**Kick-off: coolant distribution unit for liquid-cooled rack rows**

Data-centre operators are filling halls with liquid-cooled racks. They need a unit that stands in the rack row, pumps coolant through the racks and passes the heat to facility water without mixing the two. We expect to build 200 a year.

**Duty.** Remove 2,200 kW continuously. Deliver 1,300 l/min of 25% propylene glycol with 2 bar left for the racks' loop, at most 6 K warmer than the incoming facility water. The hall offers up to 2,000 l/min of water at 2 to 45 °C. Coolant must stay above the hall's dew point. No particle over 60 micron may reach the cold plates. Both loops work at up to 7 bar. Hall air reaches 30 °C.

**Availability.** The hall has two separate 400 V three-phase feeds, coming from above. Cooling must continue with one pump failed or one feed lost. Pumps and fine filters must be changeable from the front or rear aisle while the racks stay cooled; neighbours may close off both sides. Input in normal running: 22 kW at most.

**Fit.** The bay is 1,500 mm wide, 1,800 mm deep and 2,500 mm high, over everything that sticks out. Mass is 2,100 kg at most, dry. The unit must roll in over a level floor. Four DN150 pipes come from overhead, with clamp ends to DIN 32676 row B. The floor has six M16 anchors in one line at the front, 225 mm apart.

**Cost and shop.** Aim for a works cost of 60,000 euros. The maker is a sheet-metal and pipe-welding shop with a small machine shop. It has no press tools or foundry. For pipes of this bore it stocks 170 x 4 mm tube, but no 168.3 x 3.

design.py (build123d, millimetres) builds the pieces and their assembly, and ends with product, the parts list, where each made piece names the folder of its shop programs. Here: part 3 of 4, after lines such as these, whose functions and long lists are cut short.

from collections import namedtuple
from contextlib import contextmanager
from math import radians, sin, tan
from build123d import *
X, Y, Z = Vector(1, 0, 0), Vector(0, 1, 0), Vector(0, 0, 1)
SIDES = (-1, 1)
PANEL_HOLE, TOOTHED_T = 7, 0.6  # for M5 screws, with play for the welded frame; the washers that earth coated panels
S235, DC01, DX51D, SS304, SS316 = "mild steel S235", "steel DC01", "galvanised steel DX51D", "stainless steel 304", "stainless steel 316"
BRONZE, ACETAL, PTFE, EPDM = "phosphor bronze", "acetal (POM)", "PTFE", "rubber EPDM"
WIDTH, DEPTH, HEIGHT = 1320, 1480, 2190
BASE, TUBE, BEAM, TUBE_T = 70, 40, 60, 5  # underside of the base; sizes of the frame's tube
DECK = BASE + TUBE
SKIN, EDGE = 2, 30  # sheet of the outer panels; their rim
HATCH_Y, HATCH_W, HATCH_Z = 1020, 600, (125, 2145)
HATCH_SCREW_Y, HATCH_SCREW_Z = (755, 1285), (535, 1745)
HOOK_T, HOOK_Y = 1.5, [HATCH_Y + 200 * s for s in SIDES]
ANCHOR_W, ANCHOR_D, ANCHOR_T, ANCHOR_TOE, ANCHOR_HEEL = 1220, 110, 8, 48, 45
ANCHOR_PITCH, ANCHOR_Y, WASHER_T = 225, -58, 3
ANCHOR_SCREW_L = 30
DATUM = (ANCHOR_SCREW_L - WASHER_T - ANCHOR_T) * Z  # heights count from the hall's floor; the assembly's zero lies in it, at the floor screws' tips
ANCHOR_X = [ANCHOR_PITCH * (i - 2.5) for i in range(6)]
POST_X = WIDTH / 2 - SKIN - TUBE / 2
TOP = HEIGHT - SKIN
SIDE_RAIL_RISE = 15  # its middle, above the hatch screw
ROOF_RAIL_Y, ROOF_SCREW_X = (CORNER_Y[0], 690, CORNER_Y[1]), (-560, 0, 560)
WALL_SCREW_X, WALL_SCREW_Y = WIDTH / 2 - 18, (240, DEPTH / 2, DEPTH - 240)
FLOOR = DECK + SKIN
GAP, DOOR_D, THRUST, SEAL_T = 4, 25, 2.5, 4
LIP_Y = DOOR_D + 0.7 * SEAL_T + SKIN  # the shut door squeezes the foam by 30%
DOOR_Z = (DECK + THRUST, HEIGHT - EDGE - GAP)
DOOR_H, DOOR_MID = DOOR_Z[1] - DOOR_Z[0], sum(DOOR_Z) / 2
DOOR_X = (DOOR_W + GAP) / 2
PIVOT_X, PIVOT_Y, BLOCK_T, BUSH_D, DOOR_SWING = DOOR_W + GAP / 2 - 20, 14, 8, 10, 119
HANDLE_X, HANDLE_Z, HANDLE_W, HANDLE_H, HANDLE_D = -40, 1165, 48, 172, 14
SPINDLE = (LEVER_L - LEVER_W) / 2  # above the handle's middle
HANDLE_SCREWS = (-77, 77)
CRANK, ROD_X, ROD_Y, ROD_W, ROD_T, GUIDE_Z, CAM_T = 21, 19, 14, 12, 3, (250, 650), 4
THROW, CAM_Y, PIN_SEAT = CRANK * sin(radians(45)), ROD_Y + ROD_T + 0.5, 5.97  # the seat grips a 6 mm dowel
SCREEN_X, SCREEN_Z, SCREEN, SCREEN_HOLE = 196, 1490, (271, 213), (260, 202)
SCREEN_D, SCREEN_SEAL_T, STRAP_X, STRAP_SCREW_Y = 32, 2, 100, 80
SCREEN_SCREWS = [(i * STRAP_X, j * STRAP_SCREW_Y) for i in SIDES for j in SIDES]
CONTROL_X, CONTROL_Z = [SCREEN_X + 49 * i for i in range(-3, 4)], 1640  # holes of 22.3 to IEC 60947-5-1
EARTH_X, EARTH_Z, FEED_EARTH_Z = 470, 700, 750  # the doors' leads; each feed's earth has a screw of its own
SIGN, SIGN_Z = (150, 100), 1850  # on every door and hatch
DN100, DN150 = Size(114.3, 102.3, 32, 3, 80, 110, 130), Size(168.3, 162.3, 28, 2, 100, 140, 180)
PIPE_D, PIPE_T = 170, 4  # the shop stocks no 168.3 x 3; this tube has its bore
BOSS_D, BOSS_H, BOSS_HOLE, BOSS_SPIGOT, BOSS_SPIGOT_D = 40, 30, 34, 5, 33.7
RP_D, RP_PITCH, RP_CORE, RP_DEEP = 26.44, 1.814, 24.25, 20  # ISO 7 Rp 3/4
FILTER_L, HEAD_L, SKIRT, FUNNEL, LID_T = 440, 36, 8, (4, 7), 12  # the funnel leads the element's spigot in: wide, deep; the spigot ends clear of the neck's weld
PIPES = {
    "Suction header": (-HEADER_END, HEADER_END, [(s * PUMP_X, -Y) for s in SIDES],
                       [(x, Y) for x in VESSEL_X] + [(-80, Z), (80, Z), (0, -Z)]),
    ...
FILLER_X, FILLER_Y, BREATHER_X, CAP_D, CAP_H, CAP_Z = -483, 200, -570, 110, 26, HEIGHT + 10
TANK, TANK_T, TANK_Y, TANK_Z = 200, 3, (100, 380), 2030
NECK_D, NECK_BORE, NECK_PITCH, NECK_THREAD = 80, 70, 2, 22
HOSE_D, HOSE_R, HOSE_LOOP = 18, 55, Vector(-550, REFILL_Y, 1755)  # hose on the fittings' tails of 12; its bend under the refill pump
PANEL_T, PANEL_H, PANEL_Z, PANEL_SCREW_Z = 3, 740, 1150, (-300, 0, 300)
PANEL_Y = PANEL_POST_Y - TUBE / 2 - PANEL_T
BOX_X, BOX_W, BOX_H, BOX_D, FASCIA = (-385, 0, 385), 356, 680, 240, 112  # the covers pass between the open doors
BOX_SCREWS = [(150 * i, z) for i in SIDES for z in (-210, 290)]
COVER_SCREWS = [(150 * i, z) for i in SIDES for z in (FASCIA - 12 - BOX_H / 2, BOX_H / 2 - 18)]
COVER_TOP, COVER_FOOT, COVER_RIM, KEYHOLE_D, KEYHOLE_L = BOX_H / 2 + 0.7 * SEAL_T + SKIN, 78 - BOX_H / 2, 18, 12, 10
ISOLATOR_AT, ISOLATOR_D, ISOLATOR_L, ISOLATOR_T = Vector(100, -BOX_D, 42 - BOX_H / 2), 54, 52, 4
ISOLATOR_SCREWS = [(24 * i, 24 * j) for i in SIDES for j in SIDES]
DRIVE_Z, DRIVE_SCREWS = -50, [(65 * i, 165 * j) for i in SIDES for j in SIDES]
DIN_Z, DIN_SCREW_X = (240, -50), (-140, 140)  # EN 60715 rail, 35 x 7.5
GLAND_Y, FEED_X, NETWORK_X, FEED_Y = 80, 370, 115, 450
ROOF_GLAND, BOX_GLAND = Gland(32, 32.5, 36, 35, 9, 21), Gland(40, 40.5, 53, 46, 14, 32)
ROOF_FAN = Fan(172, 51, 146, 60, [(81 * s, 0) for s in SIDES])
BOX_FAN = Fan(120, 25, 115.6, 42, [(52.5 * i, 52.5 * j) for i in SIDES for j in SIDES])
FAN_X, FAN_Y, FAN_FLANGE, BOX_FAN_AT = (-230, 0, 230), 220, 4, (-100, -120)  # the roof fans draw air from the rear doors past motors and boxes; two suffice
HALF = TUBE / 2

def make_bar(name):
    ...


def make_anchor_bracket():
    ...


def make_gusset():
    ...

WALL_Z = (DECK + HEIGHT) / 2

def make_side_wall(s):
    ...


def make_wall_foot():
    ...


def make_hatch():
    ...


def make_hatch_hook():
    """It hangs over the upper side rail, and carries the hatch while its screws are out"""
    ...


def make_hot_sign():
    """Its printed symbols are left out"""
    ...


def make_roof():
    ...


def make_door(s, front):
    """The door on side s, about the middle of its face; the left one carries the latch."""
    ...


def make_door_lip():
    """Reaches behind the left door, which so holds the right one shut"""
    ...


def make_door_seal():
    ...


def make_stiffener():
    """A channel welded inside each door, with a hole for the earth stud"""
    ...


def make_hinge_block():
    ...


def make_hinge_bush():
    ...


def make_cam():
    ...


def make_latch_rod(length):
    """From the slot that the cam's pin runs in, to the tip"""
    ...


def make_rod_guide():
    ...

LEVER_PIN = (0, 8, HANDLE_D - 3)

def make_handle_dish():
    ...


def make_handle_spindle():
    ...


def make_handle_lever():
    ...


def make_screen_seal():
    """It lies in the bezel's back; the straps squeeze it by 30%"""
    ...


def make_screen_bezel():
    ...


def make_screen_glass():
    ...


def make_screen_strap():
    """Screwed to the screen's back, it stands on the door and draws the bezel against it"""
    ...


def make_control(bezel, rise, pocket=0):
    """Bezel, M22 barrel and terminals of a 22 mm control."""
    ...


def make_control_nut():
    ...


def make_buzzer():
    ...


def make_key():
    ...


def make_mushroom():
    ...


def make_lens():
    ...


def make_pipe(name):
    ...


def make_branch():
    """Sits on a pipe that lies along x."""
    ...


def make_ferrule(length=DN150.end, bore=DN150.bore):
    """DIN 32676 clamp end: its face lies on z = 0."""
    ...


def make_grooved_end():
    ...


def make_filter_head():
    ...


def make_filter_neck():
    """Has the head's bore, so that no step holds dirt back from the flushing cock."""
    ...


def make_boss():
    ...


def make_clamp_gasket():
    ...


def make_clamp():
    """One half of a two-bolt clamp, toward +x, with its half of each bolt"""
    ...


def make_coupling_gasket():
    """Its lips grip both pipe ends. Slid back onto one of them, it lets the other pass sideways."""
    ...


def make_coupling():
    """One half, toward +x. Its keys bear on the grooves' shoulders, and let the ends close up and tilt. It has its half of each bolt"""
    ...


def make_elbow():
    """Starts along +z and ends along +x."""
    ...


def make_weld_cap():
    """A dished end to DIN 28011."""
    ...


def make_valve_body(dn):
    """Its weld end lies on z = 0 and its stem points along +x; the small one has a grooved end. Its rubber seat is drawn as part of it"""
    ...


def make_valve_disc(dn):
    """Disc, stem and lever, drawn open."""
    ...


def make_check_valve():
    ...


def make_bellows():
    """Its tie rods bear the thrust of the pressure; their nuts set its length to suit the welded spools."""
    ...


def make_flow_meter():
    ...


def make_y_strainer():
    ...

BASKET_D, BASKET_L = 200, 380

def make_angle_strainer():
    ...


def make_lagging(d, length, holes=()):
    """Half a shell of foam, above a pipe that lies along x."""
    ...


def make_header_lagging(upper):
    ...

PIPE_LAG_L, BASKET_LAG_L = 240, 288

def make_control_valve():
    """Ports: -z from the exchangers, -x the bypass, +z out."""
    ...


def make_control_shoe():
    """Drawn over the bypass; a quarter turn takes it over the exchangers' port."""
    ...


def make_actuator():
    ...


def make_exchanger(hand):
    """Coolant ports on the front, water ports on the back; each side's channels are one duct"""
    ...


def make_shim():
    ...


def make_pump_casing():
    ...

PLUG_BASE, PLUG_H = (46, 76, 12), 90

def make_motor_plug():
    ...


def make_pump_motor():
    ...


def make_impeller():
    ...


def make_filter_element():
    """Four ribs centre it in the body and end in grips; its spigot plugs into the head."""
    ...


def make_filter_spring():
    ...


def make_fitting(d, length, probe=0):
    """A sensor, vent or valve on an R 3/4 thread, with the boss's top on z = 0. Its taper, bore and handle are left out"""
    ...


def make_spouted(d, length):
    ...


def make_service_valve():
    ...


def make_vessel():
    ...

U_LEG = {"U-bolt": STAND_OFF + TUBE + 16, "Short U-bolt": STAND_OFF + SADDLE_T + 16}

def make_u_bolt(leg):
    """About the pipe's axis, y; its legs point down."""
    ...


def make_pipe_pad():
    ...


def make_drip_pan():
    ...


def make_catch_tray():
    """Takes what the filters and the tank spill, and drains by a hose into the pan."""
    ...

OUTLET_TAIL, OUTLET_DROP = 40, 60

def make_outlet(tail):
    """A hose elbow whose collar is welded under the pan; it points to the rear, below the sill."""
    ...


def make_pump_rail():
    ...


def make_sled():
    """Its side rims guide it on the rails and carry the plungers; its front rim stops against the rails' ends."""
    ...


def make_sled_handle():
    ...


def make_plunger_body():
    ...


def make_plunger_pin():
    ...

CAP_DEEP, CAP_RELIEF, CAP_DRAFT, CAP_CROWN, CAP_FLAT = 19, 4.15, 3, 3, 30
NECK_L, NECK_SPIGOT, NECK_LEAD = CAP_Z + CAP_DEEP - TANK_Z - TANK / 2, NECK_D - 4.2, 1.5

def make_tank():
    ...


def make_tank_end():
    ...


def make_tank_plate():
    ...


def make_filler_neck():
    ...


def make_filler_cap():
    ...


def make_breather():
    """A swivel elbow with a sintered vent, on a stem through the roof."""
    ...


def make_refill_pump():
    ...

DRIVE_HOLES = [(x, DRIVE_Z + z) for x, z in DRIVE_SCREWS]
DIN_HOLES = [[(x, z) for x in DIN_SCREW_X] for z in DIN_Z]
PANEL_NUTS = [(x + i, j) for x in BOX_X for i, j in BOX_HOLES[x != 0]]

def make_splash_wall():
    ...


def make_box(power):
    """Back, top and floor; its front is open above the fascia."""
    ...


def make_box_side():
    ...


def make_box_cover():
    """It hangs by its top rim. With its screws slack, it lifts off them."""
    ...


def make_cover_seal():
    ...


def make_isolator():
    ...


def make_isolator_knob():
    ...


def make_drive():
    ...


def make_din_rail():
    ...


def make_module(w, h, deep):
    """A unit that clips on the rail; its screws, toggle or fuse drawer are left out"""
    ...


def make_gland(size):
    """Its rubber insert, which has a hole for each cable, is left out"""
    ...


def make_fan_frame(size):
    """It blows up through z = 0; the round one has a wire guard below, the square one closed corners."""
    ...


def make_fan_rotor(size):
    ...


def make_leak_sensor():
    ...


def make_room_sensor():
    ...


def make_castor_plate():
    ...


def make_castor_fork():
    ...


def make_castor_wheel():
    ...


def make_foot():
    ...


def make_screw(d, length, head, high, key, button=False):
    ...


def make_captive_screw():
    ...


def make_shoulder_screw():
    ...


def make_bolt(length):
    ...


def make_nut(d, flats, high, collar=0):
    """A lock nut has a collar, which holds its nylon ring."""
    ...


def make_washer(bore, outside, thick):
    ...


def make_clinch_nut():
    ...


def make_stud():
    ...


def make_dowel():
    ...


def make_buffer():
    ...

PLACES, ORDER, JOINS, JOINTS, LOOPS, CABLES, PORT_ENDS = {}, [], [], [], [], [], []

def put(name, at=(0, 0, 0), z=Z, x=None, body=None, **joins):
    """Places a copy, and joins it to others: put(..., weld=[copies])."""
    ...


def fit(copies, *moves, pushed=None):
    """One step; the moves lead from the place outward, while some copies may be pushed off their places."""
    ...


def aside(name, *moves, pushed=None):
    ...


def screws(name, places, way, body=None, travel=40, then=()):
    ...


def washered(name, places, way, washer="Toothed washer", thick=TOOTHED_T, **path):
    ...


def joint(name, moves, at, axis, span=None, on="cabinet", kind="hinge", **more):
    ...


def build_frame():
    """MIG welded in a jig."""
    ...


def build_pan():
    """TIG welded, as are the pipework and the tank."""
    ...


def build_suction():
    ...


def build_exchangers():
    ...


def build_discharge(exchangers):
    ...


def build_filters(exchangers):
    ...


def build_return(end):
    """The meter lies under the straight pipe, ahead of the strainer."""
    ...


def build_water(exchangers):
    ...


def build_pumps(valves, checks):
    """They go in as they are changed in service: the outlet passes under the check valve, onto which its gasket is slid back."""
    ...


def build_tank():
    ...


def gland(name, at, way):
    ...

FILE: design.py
def fan(name, size, face, way, screw, grip):
    """Screwed inside a sheet; way leads out through the sheet."""
    at, n = face if way.Z > 0 else face + size.high * Z, len(PLACES.get(f"{name} frame", [])) + 1
    body = f"{name.lower()} {n}"
    fit([put(f"{name} frame", at), put(f"{name} rotor", at, body=body)], *([FASCIA * Z, -300 * Y] if way.Z < 0 else [-60 * Z]))
    screws(screw, [face + hole + SKIN * way for hole in size.holes], way)
    for hole in size.holes:
        fit(put("Small nut", face + hole - grip * way, -way, Y), -10 * way, 20 * Vector(hole).normalized(), -FASCIA * way, -300 * Y)
    joint(body, body, at, Z)


MODULES = {"Breaker": (54, 90, 70), "Controller": (150, 100, 75), "Safety relay": (22.5, 99, 110), "Power supply": (65, 125, 125), "Fuse holder": (54, 80, 62),
           "Terminals": (70, 60, 48), "Redundancy module": (36, 125, 125), "Branch protector": (52, 100, 110), "Relay": (16, 90, 75)}
POWER_RAIL = [("Power supply", -97), ("Fuse holder", -31), ("Breaker", 28), ("Terminals", 95)]
RAIL_UNITS = {(-1, 0): POWER_RAIL, (1, 0): POWER_RAIL, (0, 1): [("Controller", -55), ("Terminals", 78)],
              (0, 0): [("Redundancy module", -105), ("Branch protector", -50), ("Safety relay", 10), ("Safety relay", 40), ("Relay", 75)]}

def isolator(name, at):
    pair = fit([put("Isolator knob", at, -Y, body=name), put("Isolator", at, -Y)], -80 * Y)
    screws("Small screw", [at + (x, -ISOLATOR_T, z) for x, z in ISOLATOR_SCREWS], -Y)
    screws("Small nut", [at + (x, SKIN, z) for x, z in ISOLATOR_SCREWS], Y, travel=60, then=[FASCIA * Z, -300 * Y])
    joint(name, name, at, -Y, [0, 90], holds_by=pair)

def build_boxes():
    with aside("electrical panel", -15 * Y, -1400 * X):
        wall = fit(put("Splash wall", (0, PANEL_Y, PANEL_Z)))
        fit([put("Clinch nut", (x, PANEL_Y + PANEL_T, PANEL_Z + z), Y, press=[wall]) for x, z in PANEL_NUTS], 20 * Y)
        for s, x in zip((-1, 0, 1), BOX_X):
            def on_back(i, j, proud=0):
                return Vector(x + i, PANEL_Y - SKIN - proud, PANEL_Z + j)

            middle = Vector(x, PANEL_Y, PANEL_Z)
            with aside(f"box {s + 2}", -300 * Y):
                box = fit(put("Power box" if s else "Control box", middle))
                fit([put("Clinch nut", on_back(i, j, BOX_D - 2 * SKIN), Y, press=[box]) for i, j in COVER_SCREWS], 20 * Y)
                for out in (-X, X):
                    fit(put("Box side", middle - BOX_D / 2 * Y + BOX_W / 2 * out, out, weld=[box]), 50 * out)
                for way in (Z, -Z):
                    gland("Box gland", middle - GLAND_Y * Y + BOX_H / 2 * way, way)
                if s:
                    fan("Box fan", BOX_FAN, middle + (SKIN - BOX_H / 2) * Z + BOX_FAN_AT, -Z, "Fan screw", BOX_FAN.high)
                    isolator(f"isolator {'AB'[s > 0]}", middle + ISOLATOR_AT)
            screws("Screw", [on_back(i, j) for i, j in BOX_SCREWS], -Y)
            if s:
                fit(put("Drive", on_back(0, DRIVE_Z), -Y), -300 * Y)
                screws("Long screw", [on_back(i, j, 4) for i, j in DRIVE_HOLES], -Y)
            for row in (0,) if s else (0, 1):
                with aside(f"rail {s + 2}{'ab'[row]}", -300 * Y):
                    rail = fit(put("DIN rail", on_back(0, DIN_Z[row]), -Y))
                    for name, i in RAIL_UNITS[s, row]:
                        fit(put(name, on_back(i, DIN_Z[row]), -Y, clamp=[rail]), 350 * X)  # they snap on from the front; here they slide on
                screws("Screw", [on_back(i, j, 1) for i, j in DIN_HOLES[row]], -Y)
            with aside(f"cover {s + 2}", KEYHOLE_L * Z, -300 * Y):
                cover = fit(put("Box cover", on_back(0, 0, BOX_D)))
                fit(put("Cover seal", on_back(0, COVER_TOP - SKIN - SEAL_T / 2, BOX_D - 11), X, glue=[cover]), 30 * Y)
            washered("Screw", [on_back(i, j, BOX_D) for i, j in COVER_SCREWS], -Y)
    for s in SIDES:
        fit([put("Screw", (s * POST_X, PANEL_Y, PANEL_Z + z), -Y) for z in PANEL_SCREW_Z], -40 * Y, 100 * s * X)


def build_controls(door):
    screen = Vector(SCREEN_X, 0, SCREEN_Z)
    case = put("Screen", screen, -Y, body=door)
    fit([case, put("Screen glass", screen - 6 * Y, -Y, body=door, glue=[case]), put("Screen seal", screen, -Y, body=door)], -60 * Y)
    fit([put("Screen strap", screen + s * STRAP_X * X, -Y, body=door) for s in SIDES], 60 * Y)
    screws("Small screw", [screen + (x, SCREEN_D + SKIN, z) for x, z in SCREEN_SCREWS], Y, door)
    units = [("Key switch", "Key"), ("Buzzer", None), ("Stop switch", "Stop button")] + [(f"{c} lamp", f"{c} lens") for c in ("Red", "Green", "Yellow", "Yellow")]
    for x, (fixed, front) in zip(CONTROL_X, units):
        at = Vector(x, 0, CONTROL_Z)
        copies = [put(fixed, at, -Y, body=door)] + ([put(front, at, -Y, body=door if "lens" in front else front.lower())] if front else [])
        fit(copies, -60 * Y)
        fit(put(fixed + " nut", at + SKIN * Y, Y, body=door), 60 * Y)
    joint("key", "key", (CONTROL_X[0], 0, CONTROL_Z), Y, [0, 90], door, holds_by=["Key-1", "Key switch-1"])
    joint("stop", "stop button", (CONTROL_X[2], 0, CONTROL_Z), Y, [0, 5], door, "slide", holds_by=["Stop button-1", "Stop switch-1"])  # a twist frees it


def build_doors(end):
    """Sheet is spot welded in the doors, their hinge blocks MIG welded. The rear pair is the front pair turned round"""
    turn = 1 if end == "front" else -1
    across, inward = turn * X, turn * Y

    def at(x, y, z):
        return Vector(0, DEPTH / 2, z) + x * across + (y - DEPTH / 2) * inward

    fit([put("Buffer", at(-6, TUBE, z), inward, glue=[on]) for z, on in [(DECK + 17, "Drip pan-1"), (TOP - 44, f"Roof rail-{2 - turn}")]], -50 * inward)
    spindle_z = HANDLE_Z + SPINDLE
    hub, cam, back = at(HANDLE_X, 0, spindle_z), f"{end} cam", CAM_Y + CAM_T
    unlatched = {f"{end} lever": 45, f"{end} latch": 90}
    for s, side in ((1, "right"), (-1, "left")):
        door = f"{end} {side} door"
        with aside(door, -100 * inward):
            skin = fit(put(door.capitalize(), at(s * DOOR_X, 0, DOOR_MID), Z, across, door))
            with aside(f"{end} {side} stiffener", 50 * inward):
                channel = fit(put("Stiffener", at(s * EARTH_X, SKIN, DOOR_MID), Z, across, door, weld=[skin]))
                fit(put("Earth stud", at(s * EARTH_X, SKIN, EARTH_Z), inward, body=door, press=[channel]), -30 * inward)
            blocks = [fit(put("Hinge block", at(s * PIVOT_X, PIVOT_Y, z) + SKIN * way, way, body=door, weld=[skin]), 50 * inward) for z, way in zip(DOOR_Z, (Z, -Z))]
            if s > 0:
                lip = fit(put("Door lip", at(GAP / 2 + 2 * SKIN, 0, DOOR_MID), Z, across, door, weld=[skin]), 50 * inward)
                fit(put("Door seal", at(-4, LIP_Y - SKIN - SEAL_T / 2, DOOR_MID), body=door, glue=[lip]), -50 * across)
            else:
                fit([put("Rod guide", at(HANDLE_X + j * ROD_X, SKIN, spindle_z + j * z), Z, across, door, weld=[skin]) for j in SIDES for z in GUIDE_Z], 50 * inward)
            for z, way, on in zip(DOOR_Z, (Z, -Z), blocks):
                fit(put("Hinge bush", at(s * PIVOT_X, PIVOT_Y, z), way, body=door, press=[on]), -30 * way)
            fit(put("Earth nut", at(s * EARTH_X, 2 * SKIN, EARTH_Z), inward, body=door), 30 * inward)
            fit(put("Hot sign", at(s * DOOR_X, 0, SIGN_Z), -inward, across, door, glue=[skin]), -50 * inward)
            if door == "front right door":
                build_controls(door)
            if s < 0:
                dish, _, lever = fit([put(f"Handle {name}", hub, -inward, across, body) for name, body in [("dish", door), ("spindle", cam), ("lever", f"{end} lever")]], -60 * inward)
                screws("Screw", [at(HANDLE_X, SKIN, HANDLE_Z + z) for z in HANDLE_SCREWS], inward, door)
        for z, way in ((DECK, Z), (HEIGHT - EDGE, -Z)):
            fit(put("Hinge pin", at(s * PIVOT_X, PIVOT_Y, z), way), 70 * way, 74 * inward)
        after = unlatched if s < 0 else {**unlatched, f"{end} left door": 90}
        joint(door, door, at(s * PIVOT_X, PIVOT_Y, DOOR_MID), s * Z, [0, DOOR_SWING], after=after, holds_by="hand")
    for j, name in zip(SIDES, ("lower", "upper")):  # the left door's latch; it and the hinge pins go in with the door open
        latch = f"{end} {name} rod"
        fit(put(f"{name.capitalize()} rod", at(HANDLE_X + j * ROD_X, ROD_Y + ROD_T, spindle_z + j * THROW), -inward, j * across, latch),
            -j * (ROD_LENGTH[name] - GUIDE_Z[0] + 30) * Z, 72 * inward, 2000 * Z)
        joint(latch, latch, at(HANDLE_X + j * ROD_X, ROD_Y, spindle_z), -j * Z, [0, 2 * THROW], door, "slide")
        LOOPS.append({"between": [latch, cam], "at": DATUM + at(HANDLE_X + j * THROW, ROD_Y + ROD_T / 2, spindle_z + j * THROW), "axis": inward, "type": "slot", "along": across})
    with aside(cam, 72 * inward, 1100 * Z):
        plate = fit(put("Cam", hub + back * inward, -inward, across, cam))
        fit([put("Cam pin", at(HANDLE_X + j * THROW, back, spindle_z + j * THROW), -inward, body=cam, press=[plate]) for j in SIDES], -20 * inward)
    screws("Cam washer", [hub + back * inward], inward, cam, 72, [1100 * Z])
    screws("Cam screw, thread lock", [hub + (back + 1) * inward], inward, cam, 72, [1100 * Z])
    joint(f"{end} latch", cam, hub, inward, [0, 90], door, after={f"{end} lever": 45}, holds_by=[lever, dish])
    joint(f"{end} lever", f"{end} lever", hub + LEVER_PIN[1] * Z - LEVER_PIN[2] * inward, -across, [0, 45], cam, holds_by="hand")  # its lock holds it folded


# Drawn in, each rod ends flush with the door's rim, in its slot
ROD_LENGTH = {name: abs(z - HANDLE_Z - SPINDLE) + THROW for name, z in zip(("lower", "upper"), DOOR_Z)}


def build_walls():
    for s, name in zip(SIDES, ("Left wall", "Right wall")):
        with aside(name.lower(), 100 * s * X):
            wall = fit(put(name, (s * WIDTH / 2, DEPTH / 2, WALL_Z)))
            fit([put("Wall foot", (s * (WIDTH / 2 - SKIN), y, DECK), Z, s * X, weld=[wall]) for y in WALL_SCREW_Y[::2]], -50 * s * X)
        washered("Screw", [(s * WALL_SCREW_X, y, HEIGHT) for y in WALL_SCREW_Y], Z)
        for y, out in zip(WALL_SCREW_Y[::2], (-Y, Y)):
            fit(put("Screw", (s * WALL_SCREW_X, y, FLOOR)), 50 * Z, -60 * s * X, 300 * out)
        with aside(name.lower() + " hatch", 16 * Z, 80 * s * X):
            hatch, hook_z = fit(put("Hatch", (s * WIDTH / 2, HATCH_Y, 0), s * X, s * Y)), HATCH_SCREW_Z[1] + SIDE_RAIL_RISE + BEAM / 2 + HOOK_T
            fit([put("Hatch hook", (s * WIDTH / 2, y, hook_z), Z, s * X, weld=[hatch]) for y in HOOK_Y], -50 * s * X)
            fit(put("Hot sign", (s * (WIDTH / 2 + SKIN), HATCH_Y, SIGN_Z), s * X, s * Y, glue=[hatch]), 50 * s * X)
        washered("Hatch screw", [(s * (WIDTH / 2 + SKIN), y, z) for y in HATCH_SCREW_Y for z in HATCH_SCREW_Z], s * X)


def build_roof():
    with aside("roof", 200 * Z):
        fit(put("Roof", HEIGHT * Z))
        for x in FAN_X:
            fan("Fan", ROOF_FAN, Vector(x, FAN_Y, TOP), Z, "Small screw", FAN_FLANGE)
        for x in (-FEED_X, NETWORK_X, FEED_X):
            gland("Gland", (x, FEED_Y, HEIGHT), Z)
    washered("Screw", [(x, y, HEIGHT) for x in ROOF_SCREW_X for y in ROOF_RAIL_Y], Z)
    fit(put("Breather", (BREATHER_X, FILLER_Y, TANK_Z + TANK / 2 + BOSS_H)), 80 * Z)
    fit(put("Filler cap", (FILLER_X, FILLER_Y, CAP_Z)), 40 * Z)


def build_anchor():
    with aside("anchor", -200 * Y):
        bracket = fit(put("Anchor bracket"))
        for s in SIDES:
            fit(put("Gusset", s * (ANCHOR_W - ANCHOR_T) / 2 * X, weld=[bracket]), 50 * s * X)
    for name, seat, way in [("Anchor screw", Vector(0, -ANCHOR_T, BASE + HALF), -Y), ("Floor screw", Vector(0, ANCHOR_Y, ANCHOR_T), Z)]:
        screws("Anchor washer", [seat + x * X for x in ANCHOR_X], way)
        screws(name, [seat + x * X + WASHER_T * way for x in ANCHOR_X], way, travel=50)


def cable(d, *points, finish="black rubber", door=("cabinet", 0)):
    """Long runs are straight, and bend near their ends. The last few points may lie on a door: door=(body, how many)."""
    points = [DATUM + p for p in points]
    on = ["cabinet"] * (len(points) - door[1]) + [door[0]] * door[1]
    ways = [(b - a).normalized() for a, b in zip(points, points[1:])]
    through = [[on[0], points[0], ways[0]]]
    for i, (a, b, way, onward) in enumerate(zip(points, points[1:], ways, ways[1:] + ways[-1:])):
        if (b - a).length > 200 and on[i] == on[i + 1]:
            through += [[on[i], a + 60 * way, way], [on[i], b - 60 * way, way]]
        through.append([on[i + 1], b, (way + onward).normalized()])
    CABLES.append({"d": d, "finish": finish, "through": through})


def place_of(copy, *local):
    name, n = copy.rsplit("-", 1)
    return (PLACES[name][int(n) - 1] * Pos(*local)).position


def build_wiring():
    """Multi-core cables, earth leads and hoses. Their lugs, ties and clips are left out"""
    def terminal(copy, end, x=0):
        return place_of(copy, x, end * MODULES[copy[:-2]][1] / 2, 16)

    def boxed(x, i, deep, j):  # a place in the box at x
        return Vector(x + i, PANEL_Y - deep, PANEL_Z + j)

    def through(x, end):  # out of a box, by its upper or lower gland
        return [boxed(x, 0, GLAND_Y, end * (BOX_H / 2 + z)) for z in (-25, 0, 60)]

    def link(d, one, other, end):  # between two units on a rail
        a, b = terminal(one, end), terminal(other, end)
        cable(d, a, Vector((a.X + b.X) / 2, PANEL_Y - 25, PANEL_Z + DIN_Z[0] + 85 * end), b)

    for n, s, x, row in zip((1, 2), SIDES, BOX_X[::2], ("Terminals-1", "Terminals-3")):  # each power box is dead behind its isolator
        switch, breaker, fuse, supply, drive = (f"{name}-{n}" for name in ("Isolator", "Breaker", "Fuse holder", "Power supply", "Drive"))
        feed = [Vector(s * FEED_X, FEED_Y, z) for z in (HEIGHT + 40, HEIGHT - 60, 1670)] + [(x, 385, 1610)] + through(x, 1)[::-1]
        cable(17, *feed, boxed(x, 110, 130, 295), *[boxed(x, 150, 150, z) for z in (220, -230)], place_of(switch, 12, 0, -ISOLATOR_L))
        cable(5, *feed, boxed(x, 80, 40, 305), terminal(row, 1, 25), finish="green rubber")  # the feed's earth core
        cable(14, place_of(switch, -12, 0, -ISOLATOR_L), boxed(x, 95, 130, -270), *[boxed(x, 115, 60, z) for z in (-190, 130)], terminal(row, -1))
        down = through(x, -1)
        cable(5, terminal(row, -1, 25), *[boxed(x, 140, 30, z) for z in (160, -250)], boxed(x, 60, 60, -290), *down, (s * 570, 150, FEED_EARTH_Z),
              *[place_of(f"Earth screw-{4 + n}", 0, 0, z) for z in (25, 3)], finish="green rubber")
        link(14, row, breaker, 1)
        link(8, row, fuse, 1)
        link(8, fuse, supply, -1)
        cable(14, terminal(breaker, -1), place_of(drive, 40, 150, 40))
        cable(5, terminal(row, -1, -15), place_of(drive, 65, 150, 40), finish="green rubber")  # earths the drive, and from there the motor
        cable(3, terminal(row, -1, -28), boxed(x, 50, 60, 160), boxed(x, -100, 50, 135), terminal(supply, -1, -20), finish="green rubber")
        cable(17, place_of(drive, 0, -150, 78), *down, *[place_of(f"Motor plug-{n}", 0, 0, z) for z in (PLUG_H + 50, PLUG_H)])
        cable(9, terminal(supply, 1), boxed(x, -60, 50, 320), *through(x, 1), boxed(x / 2, 0, GLAND_Y, 440), *through(0, 1)[::-1],
              boxed(0, -70, 50, 320), terminal("Redundancy module-1", 1, 9 * s))  # 24 V; either supply carries it all
        across = [*down, boxed(x / 2, 0, GLAND_Y, -440), *through(0, -1)[::-1]]
        cable(5, place_of(drive, 40, -150, 78), *across, *[boxed(0, 150, 40, z) for z in (-150, 50)], terminal(f"Safety relay-{n}", -1, 5))
        cable(5, place_of(drive, -40, -150, 78), *across, terminal("Controller-1", -1, 30 * s))
        cable(4, place_of(f"Box fan frame-{n}", 60, 0, -2), *across, terminal("Terminals-2", -1, 20 * s))
    link(9, "Redundancy module-1", "Branch protector-1", 1)
    for unit in ("Safety relay-1", "Safety relay-2", "Relay-1"):  # these, the controller, the terminals and each roof fan have a branch of their own
        link(5, "Branch protector-1", unit, -1)
    for unit in ("Controller-1", "Terminals-2"):
        cable(5, terminal("Branch protector-1", -1, -15), terminal(unit, 1, -15))
    cable(4, terminal("Controller-1", 1, 60), terminal("Relay-1", -1, 4))
    up = through(0, 1)
    below = [terminal("Controller-1", -1), *through(0, -1)]
    above = [terminal("Controller-1", 1), *[boxed(0, 110, GLAND_Y, z) for z in (130, 290)], *up]
    cable(6, *above, (80, 410, 1600), *[(NETWORK_X, FEED_Y, z) for z in (1680, HEIGHT - 60, HEIGHT + 40)], finish="grey rubber")
    for n, x in enumerate(FAN_X, 1):
        cable(5, terminal("Branch protector-1", 1, 15), *up, (-80, 410, 1600), *[(-NETWORK_X, FEED_Y, z) for z in (1680, 2080)],
              (x, 350, 2150), place_of(f"Fan frame-{n}", 0, 75, -25))
    aisle = [*above, (100, 430, 1570), (450, 480, 1570), (460, 700, 1660), (450, 1000, 1680)]  # clear of the valves' levers
    rear = [*aisle, (380, 1120, 1690), (280, 1125, 1690)]
    lower = [*rear[:-1], (280, 1150, 1600), (280, 1150, 1050)]
    tank = [*up, (-100, 420, 1570), (-450, 430, 1620), (-460, 410, 1715), (-470, 330, 1740)]
    for route, copy, *end in [
        ([*below, (0, 460, 560), (-20, 700, 500), (-40, 800, 500), (-70, 850, 560)], "Transmitter-1", 0, 0, 79),
        ([*below, (-20, 450, 750), (-80, 470, 980)], "Transmitter-2", 0, 0, 79), ([*below, (0, 450, 750), (0, 470, 1010)], "Quality probe-1", 0, 0, 109),
        ([*rear, (200, 1120, 1760), (200, 1120, 2050), (130, 1040, 2120)], "Transmitter-3", 0, 0, 79),
        ([*rear, (-100, 1125, 1690), (-150, 1230, 1720), (-190, 1270, 1800)], "Transmitter-4", 0, 0, 79),
        ([*lower, (230, 1260, 1000)], "Transmitter-5", 0, 0, 79), ([*lower, (-300, 1180, 1000), (-590, 1400, 900)], "Room sensor-1", 0, 74, 12),
        ([*rear, (-380, 1125, 1690), (-480, 1090, 1560)], "Flow meter-1", 180, 0, 210),
        (aisle + [(490, 1100, 1670)], "Actuator-1", 0, -165, 55), (below + [(100, 260, 720), (400, 220, 650), (450, 200, 400)], "Leak sensor-1", 0, 0, 22),
        ([*above[:-3], *tank, (-460, 170, 1770)], "Level sensor-1", 0, 0, 69), ([terminal("Relay-1", 1), boxed(0, 60, 40, 315), *tank, (-490, 150, 1790), (-520, 130, 1860)], "Refill pump-1", 0, 100, 66)]:
        cable(5, *route, place_of(copy, *end))
    loom = [*below, (100, 300, 730), (520, 200, 730), *[(595, 190, z) for z in (810, 1500)], (575, 110, 1540), (570, 85, 1390), (550, 55, 1560), (480, 55, 1600)]  # it hangs in a loop at the hinge
    cable(6, *loom, (SCREEN_X + 60, 60, SCREEN_Z + 40), (SCREEN_X + 40, SCREEN_D, SCREEN_Z), door=("front right door", 4))
    for x in CONTROL_X:
        for start in [[terminal(f"Safety relay-{n}", -1, -5), *[boxed(0, 150, 40, z) for z in (50, -150)], *loom[1:]] for n in (1, 2)] if x == CONTROL_X[2] else [loom]:
            cable(4, *start, (x + 20, 60, CONTROL_Z - 30), (x, 44, CONTROL_Z), door=("front right door", 4))
    for n, (end, side, post) in enumerate([("front", "right", 3), ("front", "left", 1), ("rear", "right", 2), ("rear", "left", 4)], 1):
        stud, screw = ([place_of(copy, 0, 0, z) for z in zs] for copy, zs in [(f"Earth stud-{n}", (45, 14)), (f"Earth screw-{post}", (3, 25))])
        cable(5, *screw, (screw[1] + stud[0]) / 2 - 120 * Z, *stud, finish="green rubber", door=(f"{end} {side} door", 2))
    loop = [HOSE_LOOP + (HOSE_R * X).rotate(Axis.Y, angle) for angle in range(0, 181, 45)]
    cable(HOSE_D, place_of("Tank screen-1", 0, 0, 39), *loop, place_of("Refill pump-1", -32, 0, 30), finish="blue rubber")
    cable(HOSE_D, place_of("Refill pump-1", -20, -32, 40), (-560, 350, 1770), (-560, 430, 1710), (-560, 470, 1640), (-560, 470, 620),
          (-480, 620, 505), (-400, 700, 497), (-160, 790, 497), (-90, 815, 550), (-20, 860, 620), (40, 880, 620), (80, 888, 570),
          place_of("Fill valve-1", 0, 0, 65), finish="blue rubber")
    tail = place_of("Hose tail-1", 0, 0, 39)
    cable(HOSE_D, tail, (tail.X, tail.Y, FLOOR + 20))  # open-ended, into the pan
    for n, route in enumerate([[(400, 600, 905), (480, 600, 800), (490, 640, 500), (490, 760, 330), (490, 1300, 270)],
                               [(295, 1330, 1705), (300, 1410, 1620), (300, 1410, 620), (440, 1400, 480)]], 1):
        cable(25, place_of(f"Relief valve-{n}", 30, 0, 40), *route, *[place_of(f"Relief outlet-{n}", 0, 0, z) for z in (2 * OUTLET_TAIL, OUTLET_TAIL)])


def copies(name, piece):
    return [Pos(DATUM) * place * piece for place in PLACES[name]]


def made(name, material, finish, **more):
    return {name: {"folder": name.lower().replace(" ", "_").replace("-", "_"), "material": material, "finish": finish, **more}}


def bought(sold_as, material, *parts, **more):
    """The parts of one bought unit, each as (name, finish, grams)."""
    return {name: {"bought": sold_as, "material": material, "finish": finish, "grams": grams, **more} for name, finish, grams in parts}


def thread(d, pitch, start, end, male=True, at=((0, 0),)):
    return [{"male": male, "d": d, "pitch": pitch, "from": [x, y, start], "to": [x, y, end]} for x, y in at]


if __name__ == "__main__":
    build_frame()
    build_pan()
    suction_valves, suction_end = build_suction()
    exchangers = build_exchangers()
    check_valves = build_discharge(exchangers)
    build_filters(exchangers)
    build_return(suction_end)
    build_water(exchangers)
    build_tank()
    build_boxes()
    build_pumps(suction_valves, check_valves)
    build_walls()
    build_doors("front")

    build_doors("rear")
    build_roof()
    build_wiring()
    build_anchor()

    assembly = Compound(children=[
        *copies("Left base rail", make_bar("Left base rail")),  # Left base rail
        *copies("Right base rail", make_bar("Right base rail")),  # Right base rail
        *copies("Nut strip", make_bar("Nut strip")),  # Nut strip
        *copies("Bearer", make_bar("Bearer")),  # Bearer
        *copies("Foot plate", make_bar("Foot plate")),  # Foot plate
        *copies("Sill", make_bar("Sill")),  # Sill
        *copies("Jack pad", make_bar("Jack pad")),  # Jack pad
        *copies("Corner post", make_bar("Corner post")),  # Corner post
        *copies("Panel post", make_bar("Panel post")),  # Panel post
        *copies("Hatch post", make_bar("Hatch post")),  # Hatch post
        *copies("Side rail", make_bar("Side rail")),  # Side rail

        *copies("Tray rail", make_bar("Tray rail")),  # Tray rail
        *copies("Top rail", make_bar("Top rail")),  # Top rail
        *copies("Beam", make_bar("Beam")),  # Beam
        *copies("Pipe rail", make_bar("Pipe rail")),  # Pipe rail
        *copies("Saddle", make_bar("Saddle")),  # Saddle
        *copies("Filter rail", make_bar("Filter rail")),  # Filter rail
        *copies("Roof rail", make_bar("Roof rail")),  # Roof rail
        *copies("Lintel", make_bar("Lintel")),  # Lintel
        *copies("Castor plate", make_castor_plate()),  # Castor plate
        *copies("Castor fork", make_castor_fork()),  # Castor fork
        *copies("Castor wheel", make_castor_wheel()),  # Castor wheel
        *copies("Levelling foot", make_foot()),  # Levelling foot
        *copies("Foot nut", make_nut(20, 30, 10)),  # Foot nut
        *copies("Anchor bracket", make_anchor_bracket()),  # Anchor bracket
        *copies("Gusset", make_gusset()),  # Gusset
        *copies("Left wall", make_side_wall(-1)),  # Left wall
        *copies("Right wall", make_side_wall(1)),  # Right wall
        *copies("Wall foot", make_wall_foot()),  # Wall foot
        *copies("Hatch", make_hatch()),  # Hatch
        *copies("Hatch hook", make_hatch_hook()),  # Hatch hook
        *copies("Hot sign", make_hot_sign()),  # Hot sign
        *copies("Roof", make_roof()),  # Roof
        *copies("Front left door", make_door(-1, True)),  # Front left door
        *copies("Front right door", make_door(1, True)),  # Front right door
        *copies("Rear left door", make_door(-1, False)),  # Rear left door
        *copies("Rear right door", make_door(1, False)),  # Rear right door
        *copies("Stiffener", make_stiffener()),  # Stiffener
        *copies("Door lip", make_door_lip()),  # Door lip
        *copies("Door seal", make_door_seal()),  # Door seal
        *copies("Hinge block", make_hinge_block()),  # Hinge block
        *copies("Hinge bush", make_hinge_bush()),  # Hinge bush
        *copies("Hinge pin", make_shoulder_screw()),  # Hinge pin
        *copies("Buffer", make_buffer()),  # Buffer
        *copies("Handle dish", make_handle_dish()),  # Handle dish
        *copies("Handle spindle", make_handle_spindle()),  # Handle spindle
        *copies("Handle lever", make_handle_lever()),  # Handle lever
        *copies("Cam", make_cam()),  # Cam
        *copies("Cam pin", make_dowel()),  # Cam pin
        *copies("Upper rod", make_latch_rod(ROD_LENGTH["upper"])),  # Upper rod
        *copies("Lower rod", make_latch_rod(ROD_LENGTH["lower"])),  # Lower rod
        *copies("Rod guide", make_rod_guide()),  # Rod guide
        *copies("Screen", make_screen_bezel()),  # Screen
        *copies("Screen glass", make_screen_glass()),  # Screen glass
        *copies("Screen seal", make_screen_seal()),  # Screen seal
        *copies("Screen strap", make_screen_strap()),  # Screen strap
        *copies("Key switch", make_control(38, 16, 22)),  # Key switch
        *copies("Key", make_key()),  # Key
        *copies("Key switch nut", make_control_nut()),  # Key switch nut
        *copies("Buzzer", make_buzzer()),  # Buzzer
        *copies("Buzzer nut", make_control_nut()),  # Buzzer nut
        *copies("Stop switch", make_control(30, 20, 22)),  # Stop switch
        *copies("Stop button", make_mushroom()),  # Stop button
        *copies("Stop switch nut", make_control_nut()),  # Stop switch nut
        *copies("Red lamp", make_control(34, 6, 18)),  # Red lamp
        *copies("Red lens", make_lens()),  # Red lens
        *copies("Red lamp nut", make_control_nut()),  # Red lamp nut
        *copies("Green lamp", make_control(34, 6, 18)),  # Green lamp
        *copies("Green lens", make_lens()),  # Green lens
        *copies("Green lamp nut", make_control_nut()),  # Green lamp nut
        *copies("Yellow lamp", make_control(34, 6, 18)),  # Yellow lamp
        *copies("Yellow lens", make_lens()),  # Yellow lens
        *copies("Yellow lamp nut", make_control_nut()),  # Yellow lamp nut
        *copies("Drip pan", make_drip_pan()),  # Drip pan
        *copies("Pan drain", make_outlet(0)),  # Pan drain
        *copies("Relief outlet", make_outlet(OUTLET_TAIL)),  # Relief outlet
        *copies("Catch tray", make_catch_tray()),  # Catch tray
        *copies("Hose tail", make_fitting(22, 10)),  # Hose tail
        *copies("Pump rail", make_pump_rail()),  # Pump rail
        *copies("Slide strip", make_bar("Slide strip")),  # Slide strip
        *copies("Sled", make_sled()),  # Sled
        *copies("Sled handle", make_sled_handle()),  # Sled handle
        *copies("Plunger", make_plunger_body()),  # Plunger
        *copies("Plunger pin", make_plunger_pin()),  # Plunger pin
        *copies("Plunger nut", make_nut(12, 18, 6)),  # Plunger nut
        *copies("Header stand", make_bar("Header stand")),  # Header stand
        *copies("Cradle", make_bar("Cradle")),  # Cradle
        *copies("Pump casing", make_pump_casing()),  # Pump casing
        *copies("Pump motor", make_pump_motor()),  # Pump motor
        *copies("Pump impeller", make_impeller()),  # Pump impeller
        *copies("Motor plug", make_motor_plug()),  # Motor plug
        *copies("Left exchanger", make_exchanger(-1)),  # Left exchanger
        *copies("Right exchanger", make_exchanger(1)),  # Right exchanger
        *copies("Shim", make_shim()),  # Shim
        *copies("Suction header", make_pipe("Suction header")),  # Suction header
        *copies("Discharge header", make_pipe("Discharge header")),  # Discharge header
        *copies("Filter header", make_pipe("Filter header")),  # Filter header
        *copies("Supply header", make_pipe("Supply header")),  # Supply header
        *copies("Water inlet header", make_pipe("Water inlet header")),  # Water inlet header
        *copies("Water outlet header", make_pipe("Water outlet header")),  # Water outlet header
        *copies("Return pipe", make_pipe("Return pipe")),  # Return pipe
        *copies("Water riser", make_pipe("Water riser")),  # Water riser
        *copies("Stand pipe", make_pipe("Stand pipe")),  # Stand pipe
        *copies("Short pipe", make_pipe("Short pipe")),  # Short pipe
        *copies("Filter body", make_pipe("Filter body")),  # Filter body
        *copies("Filter head", make_filter_head()),  # Filter head
        *copies("Filter neck", make_filter_neck()),  # Filter neck
        *copies("Filter lid", make_ferrule(LID_T, bore=0)),  # Filter lid
        *copies("Filter element", make_filter_element()),  # Filter element
        *copies("Filter spring", make_filter_spring()),  # Filter spring
        *copies("Branch", make_branch()),  # Branch
        *copies("Boss", make_boss()),  # Boss
        *copies("Elbow", make_elbow()),  # Elbow
        *copies("Weld cap", make_weld_cap()),  # Weld cap
        *copies("Bellows", make_bellows()),  # Bellows
        *copies("Grooved end DN100", make_grooved_end()),  # Grooved end DN100
        *copies("Ferrule DN150", make_ferrule()),  # Ferrule DN150
        *copies("Gasket DN100", make_coupling_gasket()),  # Gasket DN100
        *copies("Gasket DN150", make_clamp_gasket()),  # Gasket DN150
        *copies("Coupling DN100", make_coupling()),  # Coupling DN100
        *copies("Clamp DN150", make_clamp()),  # Clamp DN150
        *copies("Valve body DN100", make_valve_body(DN100)),  # Valve body DN100
        *copies("Valve disc DN100", make_valve_disc(DN100)),  # Valve disc DN100
        *copies("Valve body DN150", make_valve_body(DN150)),  # Valve body DN150
        *copies("Valve disc DN150", make_valve_disc(DN150)),  # Valve disc DN150
        *copies("Check valve", make_check_valve()),  # Check valve
        *copies("Flow meter", make_flow_meter()),  # Flow meter
        *copies("Return strainer", make_y_strainer()),  # Return strainer
        *copies("Water strainer", make_angle_strainer()),  # Water strainer
        *copies("Strainer lagging", make_lagging(BASKET_D, BASKET_LAG_L)),  # Strainer lagging
        *copies("Pipe lagging", make_lagging(PIPE_D, PIPE_LAG_L)),  # Pipe lagging
        *copies("Upper lagging", make_header_lagging(True)),  # Upper lagging
        *copies("Lower lagging", make_header_lagging(False)),  # Lower lagging
        *copies("Control valve", make_control_valve()),  # Control valve
        *copies("Control shoe", make_control_shoe()),  # Control shoe
        *copies("Actuator", make_actuator()),  # Actuator
        *copies("Expansion vessel", make_vessel()),  # Expansion vessel
        *copies("Service valve", make_service_valve()),  # Service valve
        *copies("Transmitter", make_fitting(28, 50, 50)),  # Transmitter
        *copies("Quality probe", make_fitting(34, 80, 50)),  # Quality probe
        *copies("Air vent", make_fitting(44, 60)),  # Air vent
        *copies("Relief valve", make_spouted(34, 50)),  # Relief valve
        *copies("Fill valve", make_fitting(26, 36)),  # Fill valve
        *copies("Drain cock", make_spouted(28, 30)),  # Drain cock
        *copies("U-bolt", make_u_bolt(U_LEG["U-bolt"])),  # U-bolt
        *copies("Short U-bolt", make_u_bolt(U_LEG["Short U-bolt"])),  # Short U-bolt
        *copies("Pipe pad", make_pipe_pad()),  # Pipe pad
        *copies("Tank", make_tank()),  # Tank
        *copies("Tank end", make_tank_end()),  # Tank end
        *copies("Tank plate", make_tank_plate()),  # Tank plate
        *copies("Tank screen", make_fitting(22, 10, 40)),  # Tank screen
        *copies("Level sensor", make_fitting(28, 40, 190)),  # Level sensor
        *copies("Filler neck", make_filler_neck()),  # Filler neck
        *copies("Filler cap", make_filler_cap()),  # Filler cap
        *copies("Breather", make_breather()),  # Breather
        *copies("Refill pump", make_refill_pump()),  # Refill pump
        *copies("Splash wall", make_splash_wall()),  # Splash wall
        *copies("Power box", make_box(True)),  # Power box
        *copies("Control box", make_box(False)),  # Control box
        *copies("Box side", make_box_side()),  # Box side
        *copies("Box cover", make_box_cover()),  # Box cover
        *copies("Cover seal", make_cover_seal()),  # Cover seal
        *copies("Isolator", make_isolator()),  # Isolator
        *copies("Isolator knob", make_isolator_knob()),  # Isolator knob
        *copies("Drive", make_drive()),  # Drive
        *copies("DIN rail", make_din_rail()),  # DIN rail
        *copies("Breaker", make_module(*MODULES["Breaker"])),  # Breaker
        *copies("Terminals", make_module(*MODULES["Terminals"])),  # Terminals
        *copies("Fuse holder", make_module(*MODULES["Fuse holder"])),  # Fuse holder
        *copies("Power supply", make_module(*MODULES["Power supply"])),  # Power supply
        *copies("Safety relay", make_module(*MODULES["Safety relay"])),  # Safety relay
        *copies("Redundancy module", make_module(*MODULES["Redundancy module"])),  # Redundancy module
        *copies("Branch protector", make_module(*MODULES["Branch protector"])),  # Branch protector
        *copies("Relay", make_module(*MODULES["Relay"])),  # Relay
        *copies("Controller", make_module(*MODULES["Controller"])),  # Controller
        *copies("Gland", make_gland(ROOF_GLAND)),  # Gland
        *copies("Gland nut", make_nut(32, 41, 7)),  # Gland nut
        *copies("Box gland", make_gland(BOX_GLAND)),  # Box gland
        *copies("Box gland nut", make_nut(40, 50, 9.5)),  # Box gland nut
        *copies("Fan frame", make_fan_frame(ROOF_FAN)),  # Fan frame
        *copies("Fan rotor", make_fan_rotor(ROOF_FAN)),  # Fan rotor
        *copies("Box fan frame", make_fan_frame(BOX_FAN)),  # Box fan frame
        *copies("Box fan rotor", make_fan_rotor(BOX_FAN)),  # Box fan rotor
        *copies("Small nut", make_nut(4, 7, 3.2, 1.8)),  # Small nut
        *copies("Leak sensor", make_leak_sensor()),  # Leak sensor
        *copies("Room sensor", make_room_sensor()),  # Room sensor
        *copies("Earth stud", make_stud()),  # Earth stud
        *copies("Earth nut", make_nut(6, 10, 5.2, 1.8)),  # Earth nut
        *copies("Earth screw", make_screw(5, 10, 9.5, 2.75, 3, True)),  # Earth screw
        *copies("Screw", make_screw(5, 10, 9.5, 2.75, 3, True)),  # Screw
        *copies("Long screw", make_screw(5, 16, 9.5, 2.75, 3, True)),  # Long screw
        *copies("Hatch screw", make_screw(5, 12, 8.5, 5, 4)),  # Hatch screw
        *copies("Cam screw, thread lock", make_screw(5, 12, 9.5, 2.75, 3, True)),  # Cam screw, thread lock
        *copies("Small screw", make_screw(4, 12, 7.6, 2.2, 2.5, True)),  # Small screw
        *copies("Fan screw", make_screw(4, 35, 7.6, 2.2, 2.5, True)),  # Fan screw
        *copies("Toothed washer", make_washer(5.3, 10, TOOTHED_T)),  # Toothed washer
        *copies("Sealing washer", make_washer(5.3, 16, 1)),  # Sealing washer
        *copies("Washer seal", make_washer(5, 15, 2)),  # Washer seal
        *copies("Refill pump nut", make_nut(5, 8, 4.7, 1.5)),  # Refill pump nut
        *copies("Castor screw", make_screw(8, 20, 13, 8, 6)),  # Castor screw
        *copies("Sled screw", make_captive_screw()),  # Sled screw
        *copies("Anchor screw", make_screw(16, ANCHOR_SCREW_L, 24, 16, 14)),  # Anchor screw
        *copies("Floor screw", make_screw(16, ANCHOR_SCREW_L, 24, 16, 14)),  # Floor screw
        *copies("Anchor washer", make_washer(17, 30, WASHER_T)),  # Anchor washer
        *copies("Cam washer", make_washer(5.3, 15, 1)),  # Cam washer
        *copies("Pump bolt", make_bolt(35)),  # Pump bolt
        *copies("Exchanger screw", make_screw(10, 35, 16, 10, 8)),  # Exchanger screw
        *copies("Washer", make_washer(10.5, 20, 2)),  # Washer
        *copies("Nut", make_nut(10, 16, 8.4, 3)),  # Nut
        *copies("Clinch nut", make_clinch_nut()),  # Clinch nut
    ])

    BLACK, STEEL = "#262425 paint", "stainless steel"
    R34, M22, M22_NUT = thread(RP_D, RP_PITCH, 0, -13), thread(22, 1.5, 0, -16), thread(22, 1.5, 0, 5, False)
    PIECES = {}
    for names, material, finish in [
        (["Left base rail", "Right base rail", "Nut strip", "Bearer", "Sill", "Jack pad", "Corner post", "Panel post", "Hatch post", "Side rail", "Top rail",
          "Tray rail", "Beam", "Pipe rail", "Saddle", "Filter rail", "Foot plate", "Roof rail", "Lintel", "Anchor bracket", "Gusset", "Hinge block"], S235, BLACK),
        (["Left wall", "Right wall", "Hatch", "Roof", "Front left door", "Front right door", "Rear left door", "Rear right door",
          "Wall foot", "Hatch hook", "Stiffener", "Door lip", "Rod guide", "Screen strap"], DC01, BLACK),
        (["Power box", "Control box", "Box side", "Box cover"], DC01, "light grey paint"),
        (["Splash wall"], DX51D, "zinc steel"),
        (["Cam", "Upper rod", "Lower rod"], S235, "zinc steel"),
        (["Drip pan", "Catch tray", "Pump rail", "Sled", "Sled handle", "Header stand", "Cradle", "Shim", "U-bolt", "Short U-bolt",
          "Tank", "Tank end", "Tank plate", "Filler neck", "Filter spring"], SS304, STEEL),
        ([*PIPES, "Branch", "Boss", "Grooved end DN100", "Filter head", "Filter neck"], SS316, STEEL),
        (["Hinge bush"], BRONZE, "bronze"),
        (["Slide strip"], PTFE, "white plastic"),
        (["Filler cap"], ACETAL, "#1c3494 plastic"),
        (["Pipe pad"], EPDM, "black rubber"),
        (["Door seal", "Cover seal"], "foam", "black rubber"),
    ]:
        for name in names:
            PIECES |= made(name, material, finish)
    PIECES["Filler neck"]["threads"] = thread(NECK_D, NECK_PITCH, NECK_L - NECK_THREAD, NECK_L)
    PIECES["Filler cap"]["threads"] = thread(NECK_D, NECK_PITCH, 0, CAP_DEEP - CAP_RELIEF, False)
    for name, standard in [("Screw", "ISO7380 M5x10"), ("Long screw", "ISO7380 M5x16"), ("Hatch screw", "ISO4762 M5x12"), ("Cam screw, thread lock", "ISO7380 M5x12"),
                           ("Small screw", "ISO7380 M4x12"), ("Fan screw", "ISO7380 M4x35"), ("Floor screw", "ISO4762 M16x30"), ("Castor screw", "ISO4762 M8x20"),
                           ("Anchor screw", "ISO4762 M16x30"), ("Anchor washer", "ISO7089 M16"), ("Pump bolt", "ISO4017 M10x35"),
                           ("Exchanger screw", "ISO4762 M10x35"), ("Washer", "ISO7089 M10"), ("Nut", "ISO7040 M10"), ("Refill pump nut", "ISO7040 M5"),
                           ("Small nut", "ISO10511 M4"), ("Earth stud", "STUD M6x16"), ("Earth nut", "ISO7040 M6"), ("Earth screw", "ISO7380 M5x10"),
                           ("Clinch nut", "CLINCH M5"), ("Cam pin", "ISO2338 6x12"), ("Buffer", "FOOT 20x10"), ("Foot nut", "ISO4035 M20"), ("Plunger nut", "ISO4035 M12x1.5")]:
        PIECES[name] = {"bought": standard}
    for name in ("Hatch screw", "Anchor screw", "Floor screw", "Anchor washer"):
        PIECES[name]["finish"] = "blackened steel"
    for name in ("Pump bolt", "Washer", "Nut", "Plunger nut", "Exchanger screw", "Long screw", "Refill pump nut"):  # A2, where coolant may drip
        PIECES[name] |= {"material": SS304, "finish": STEEL}
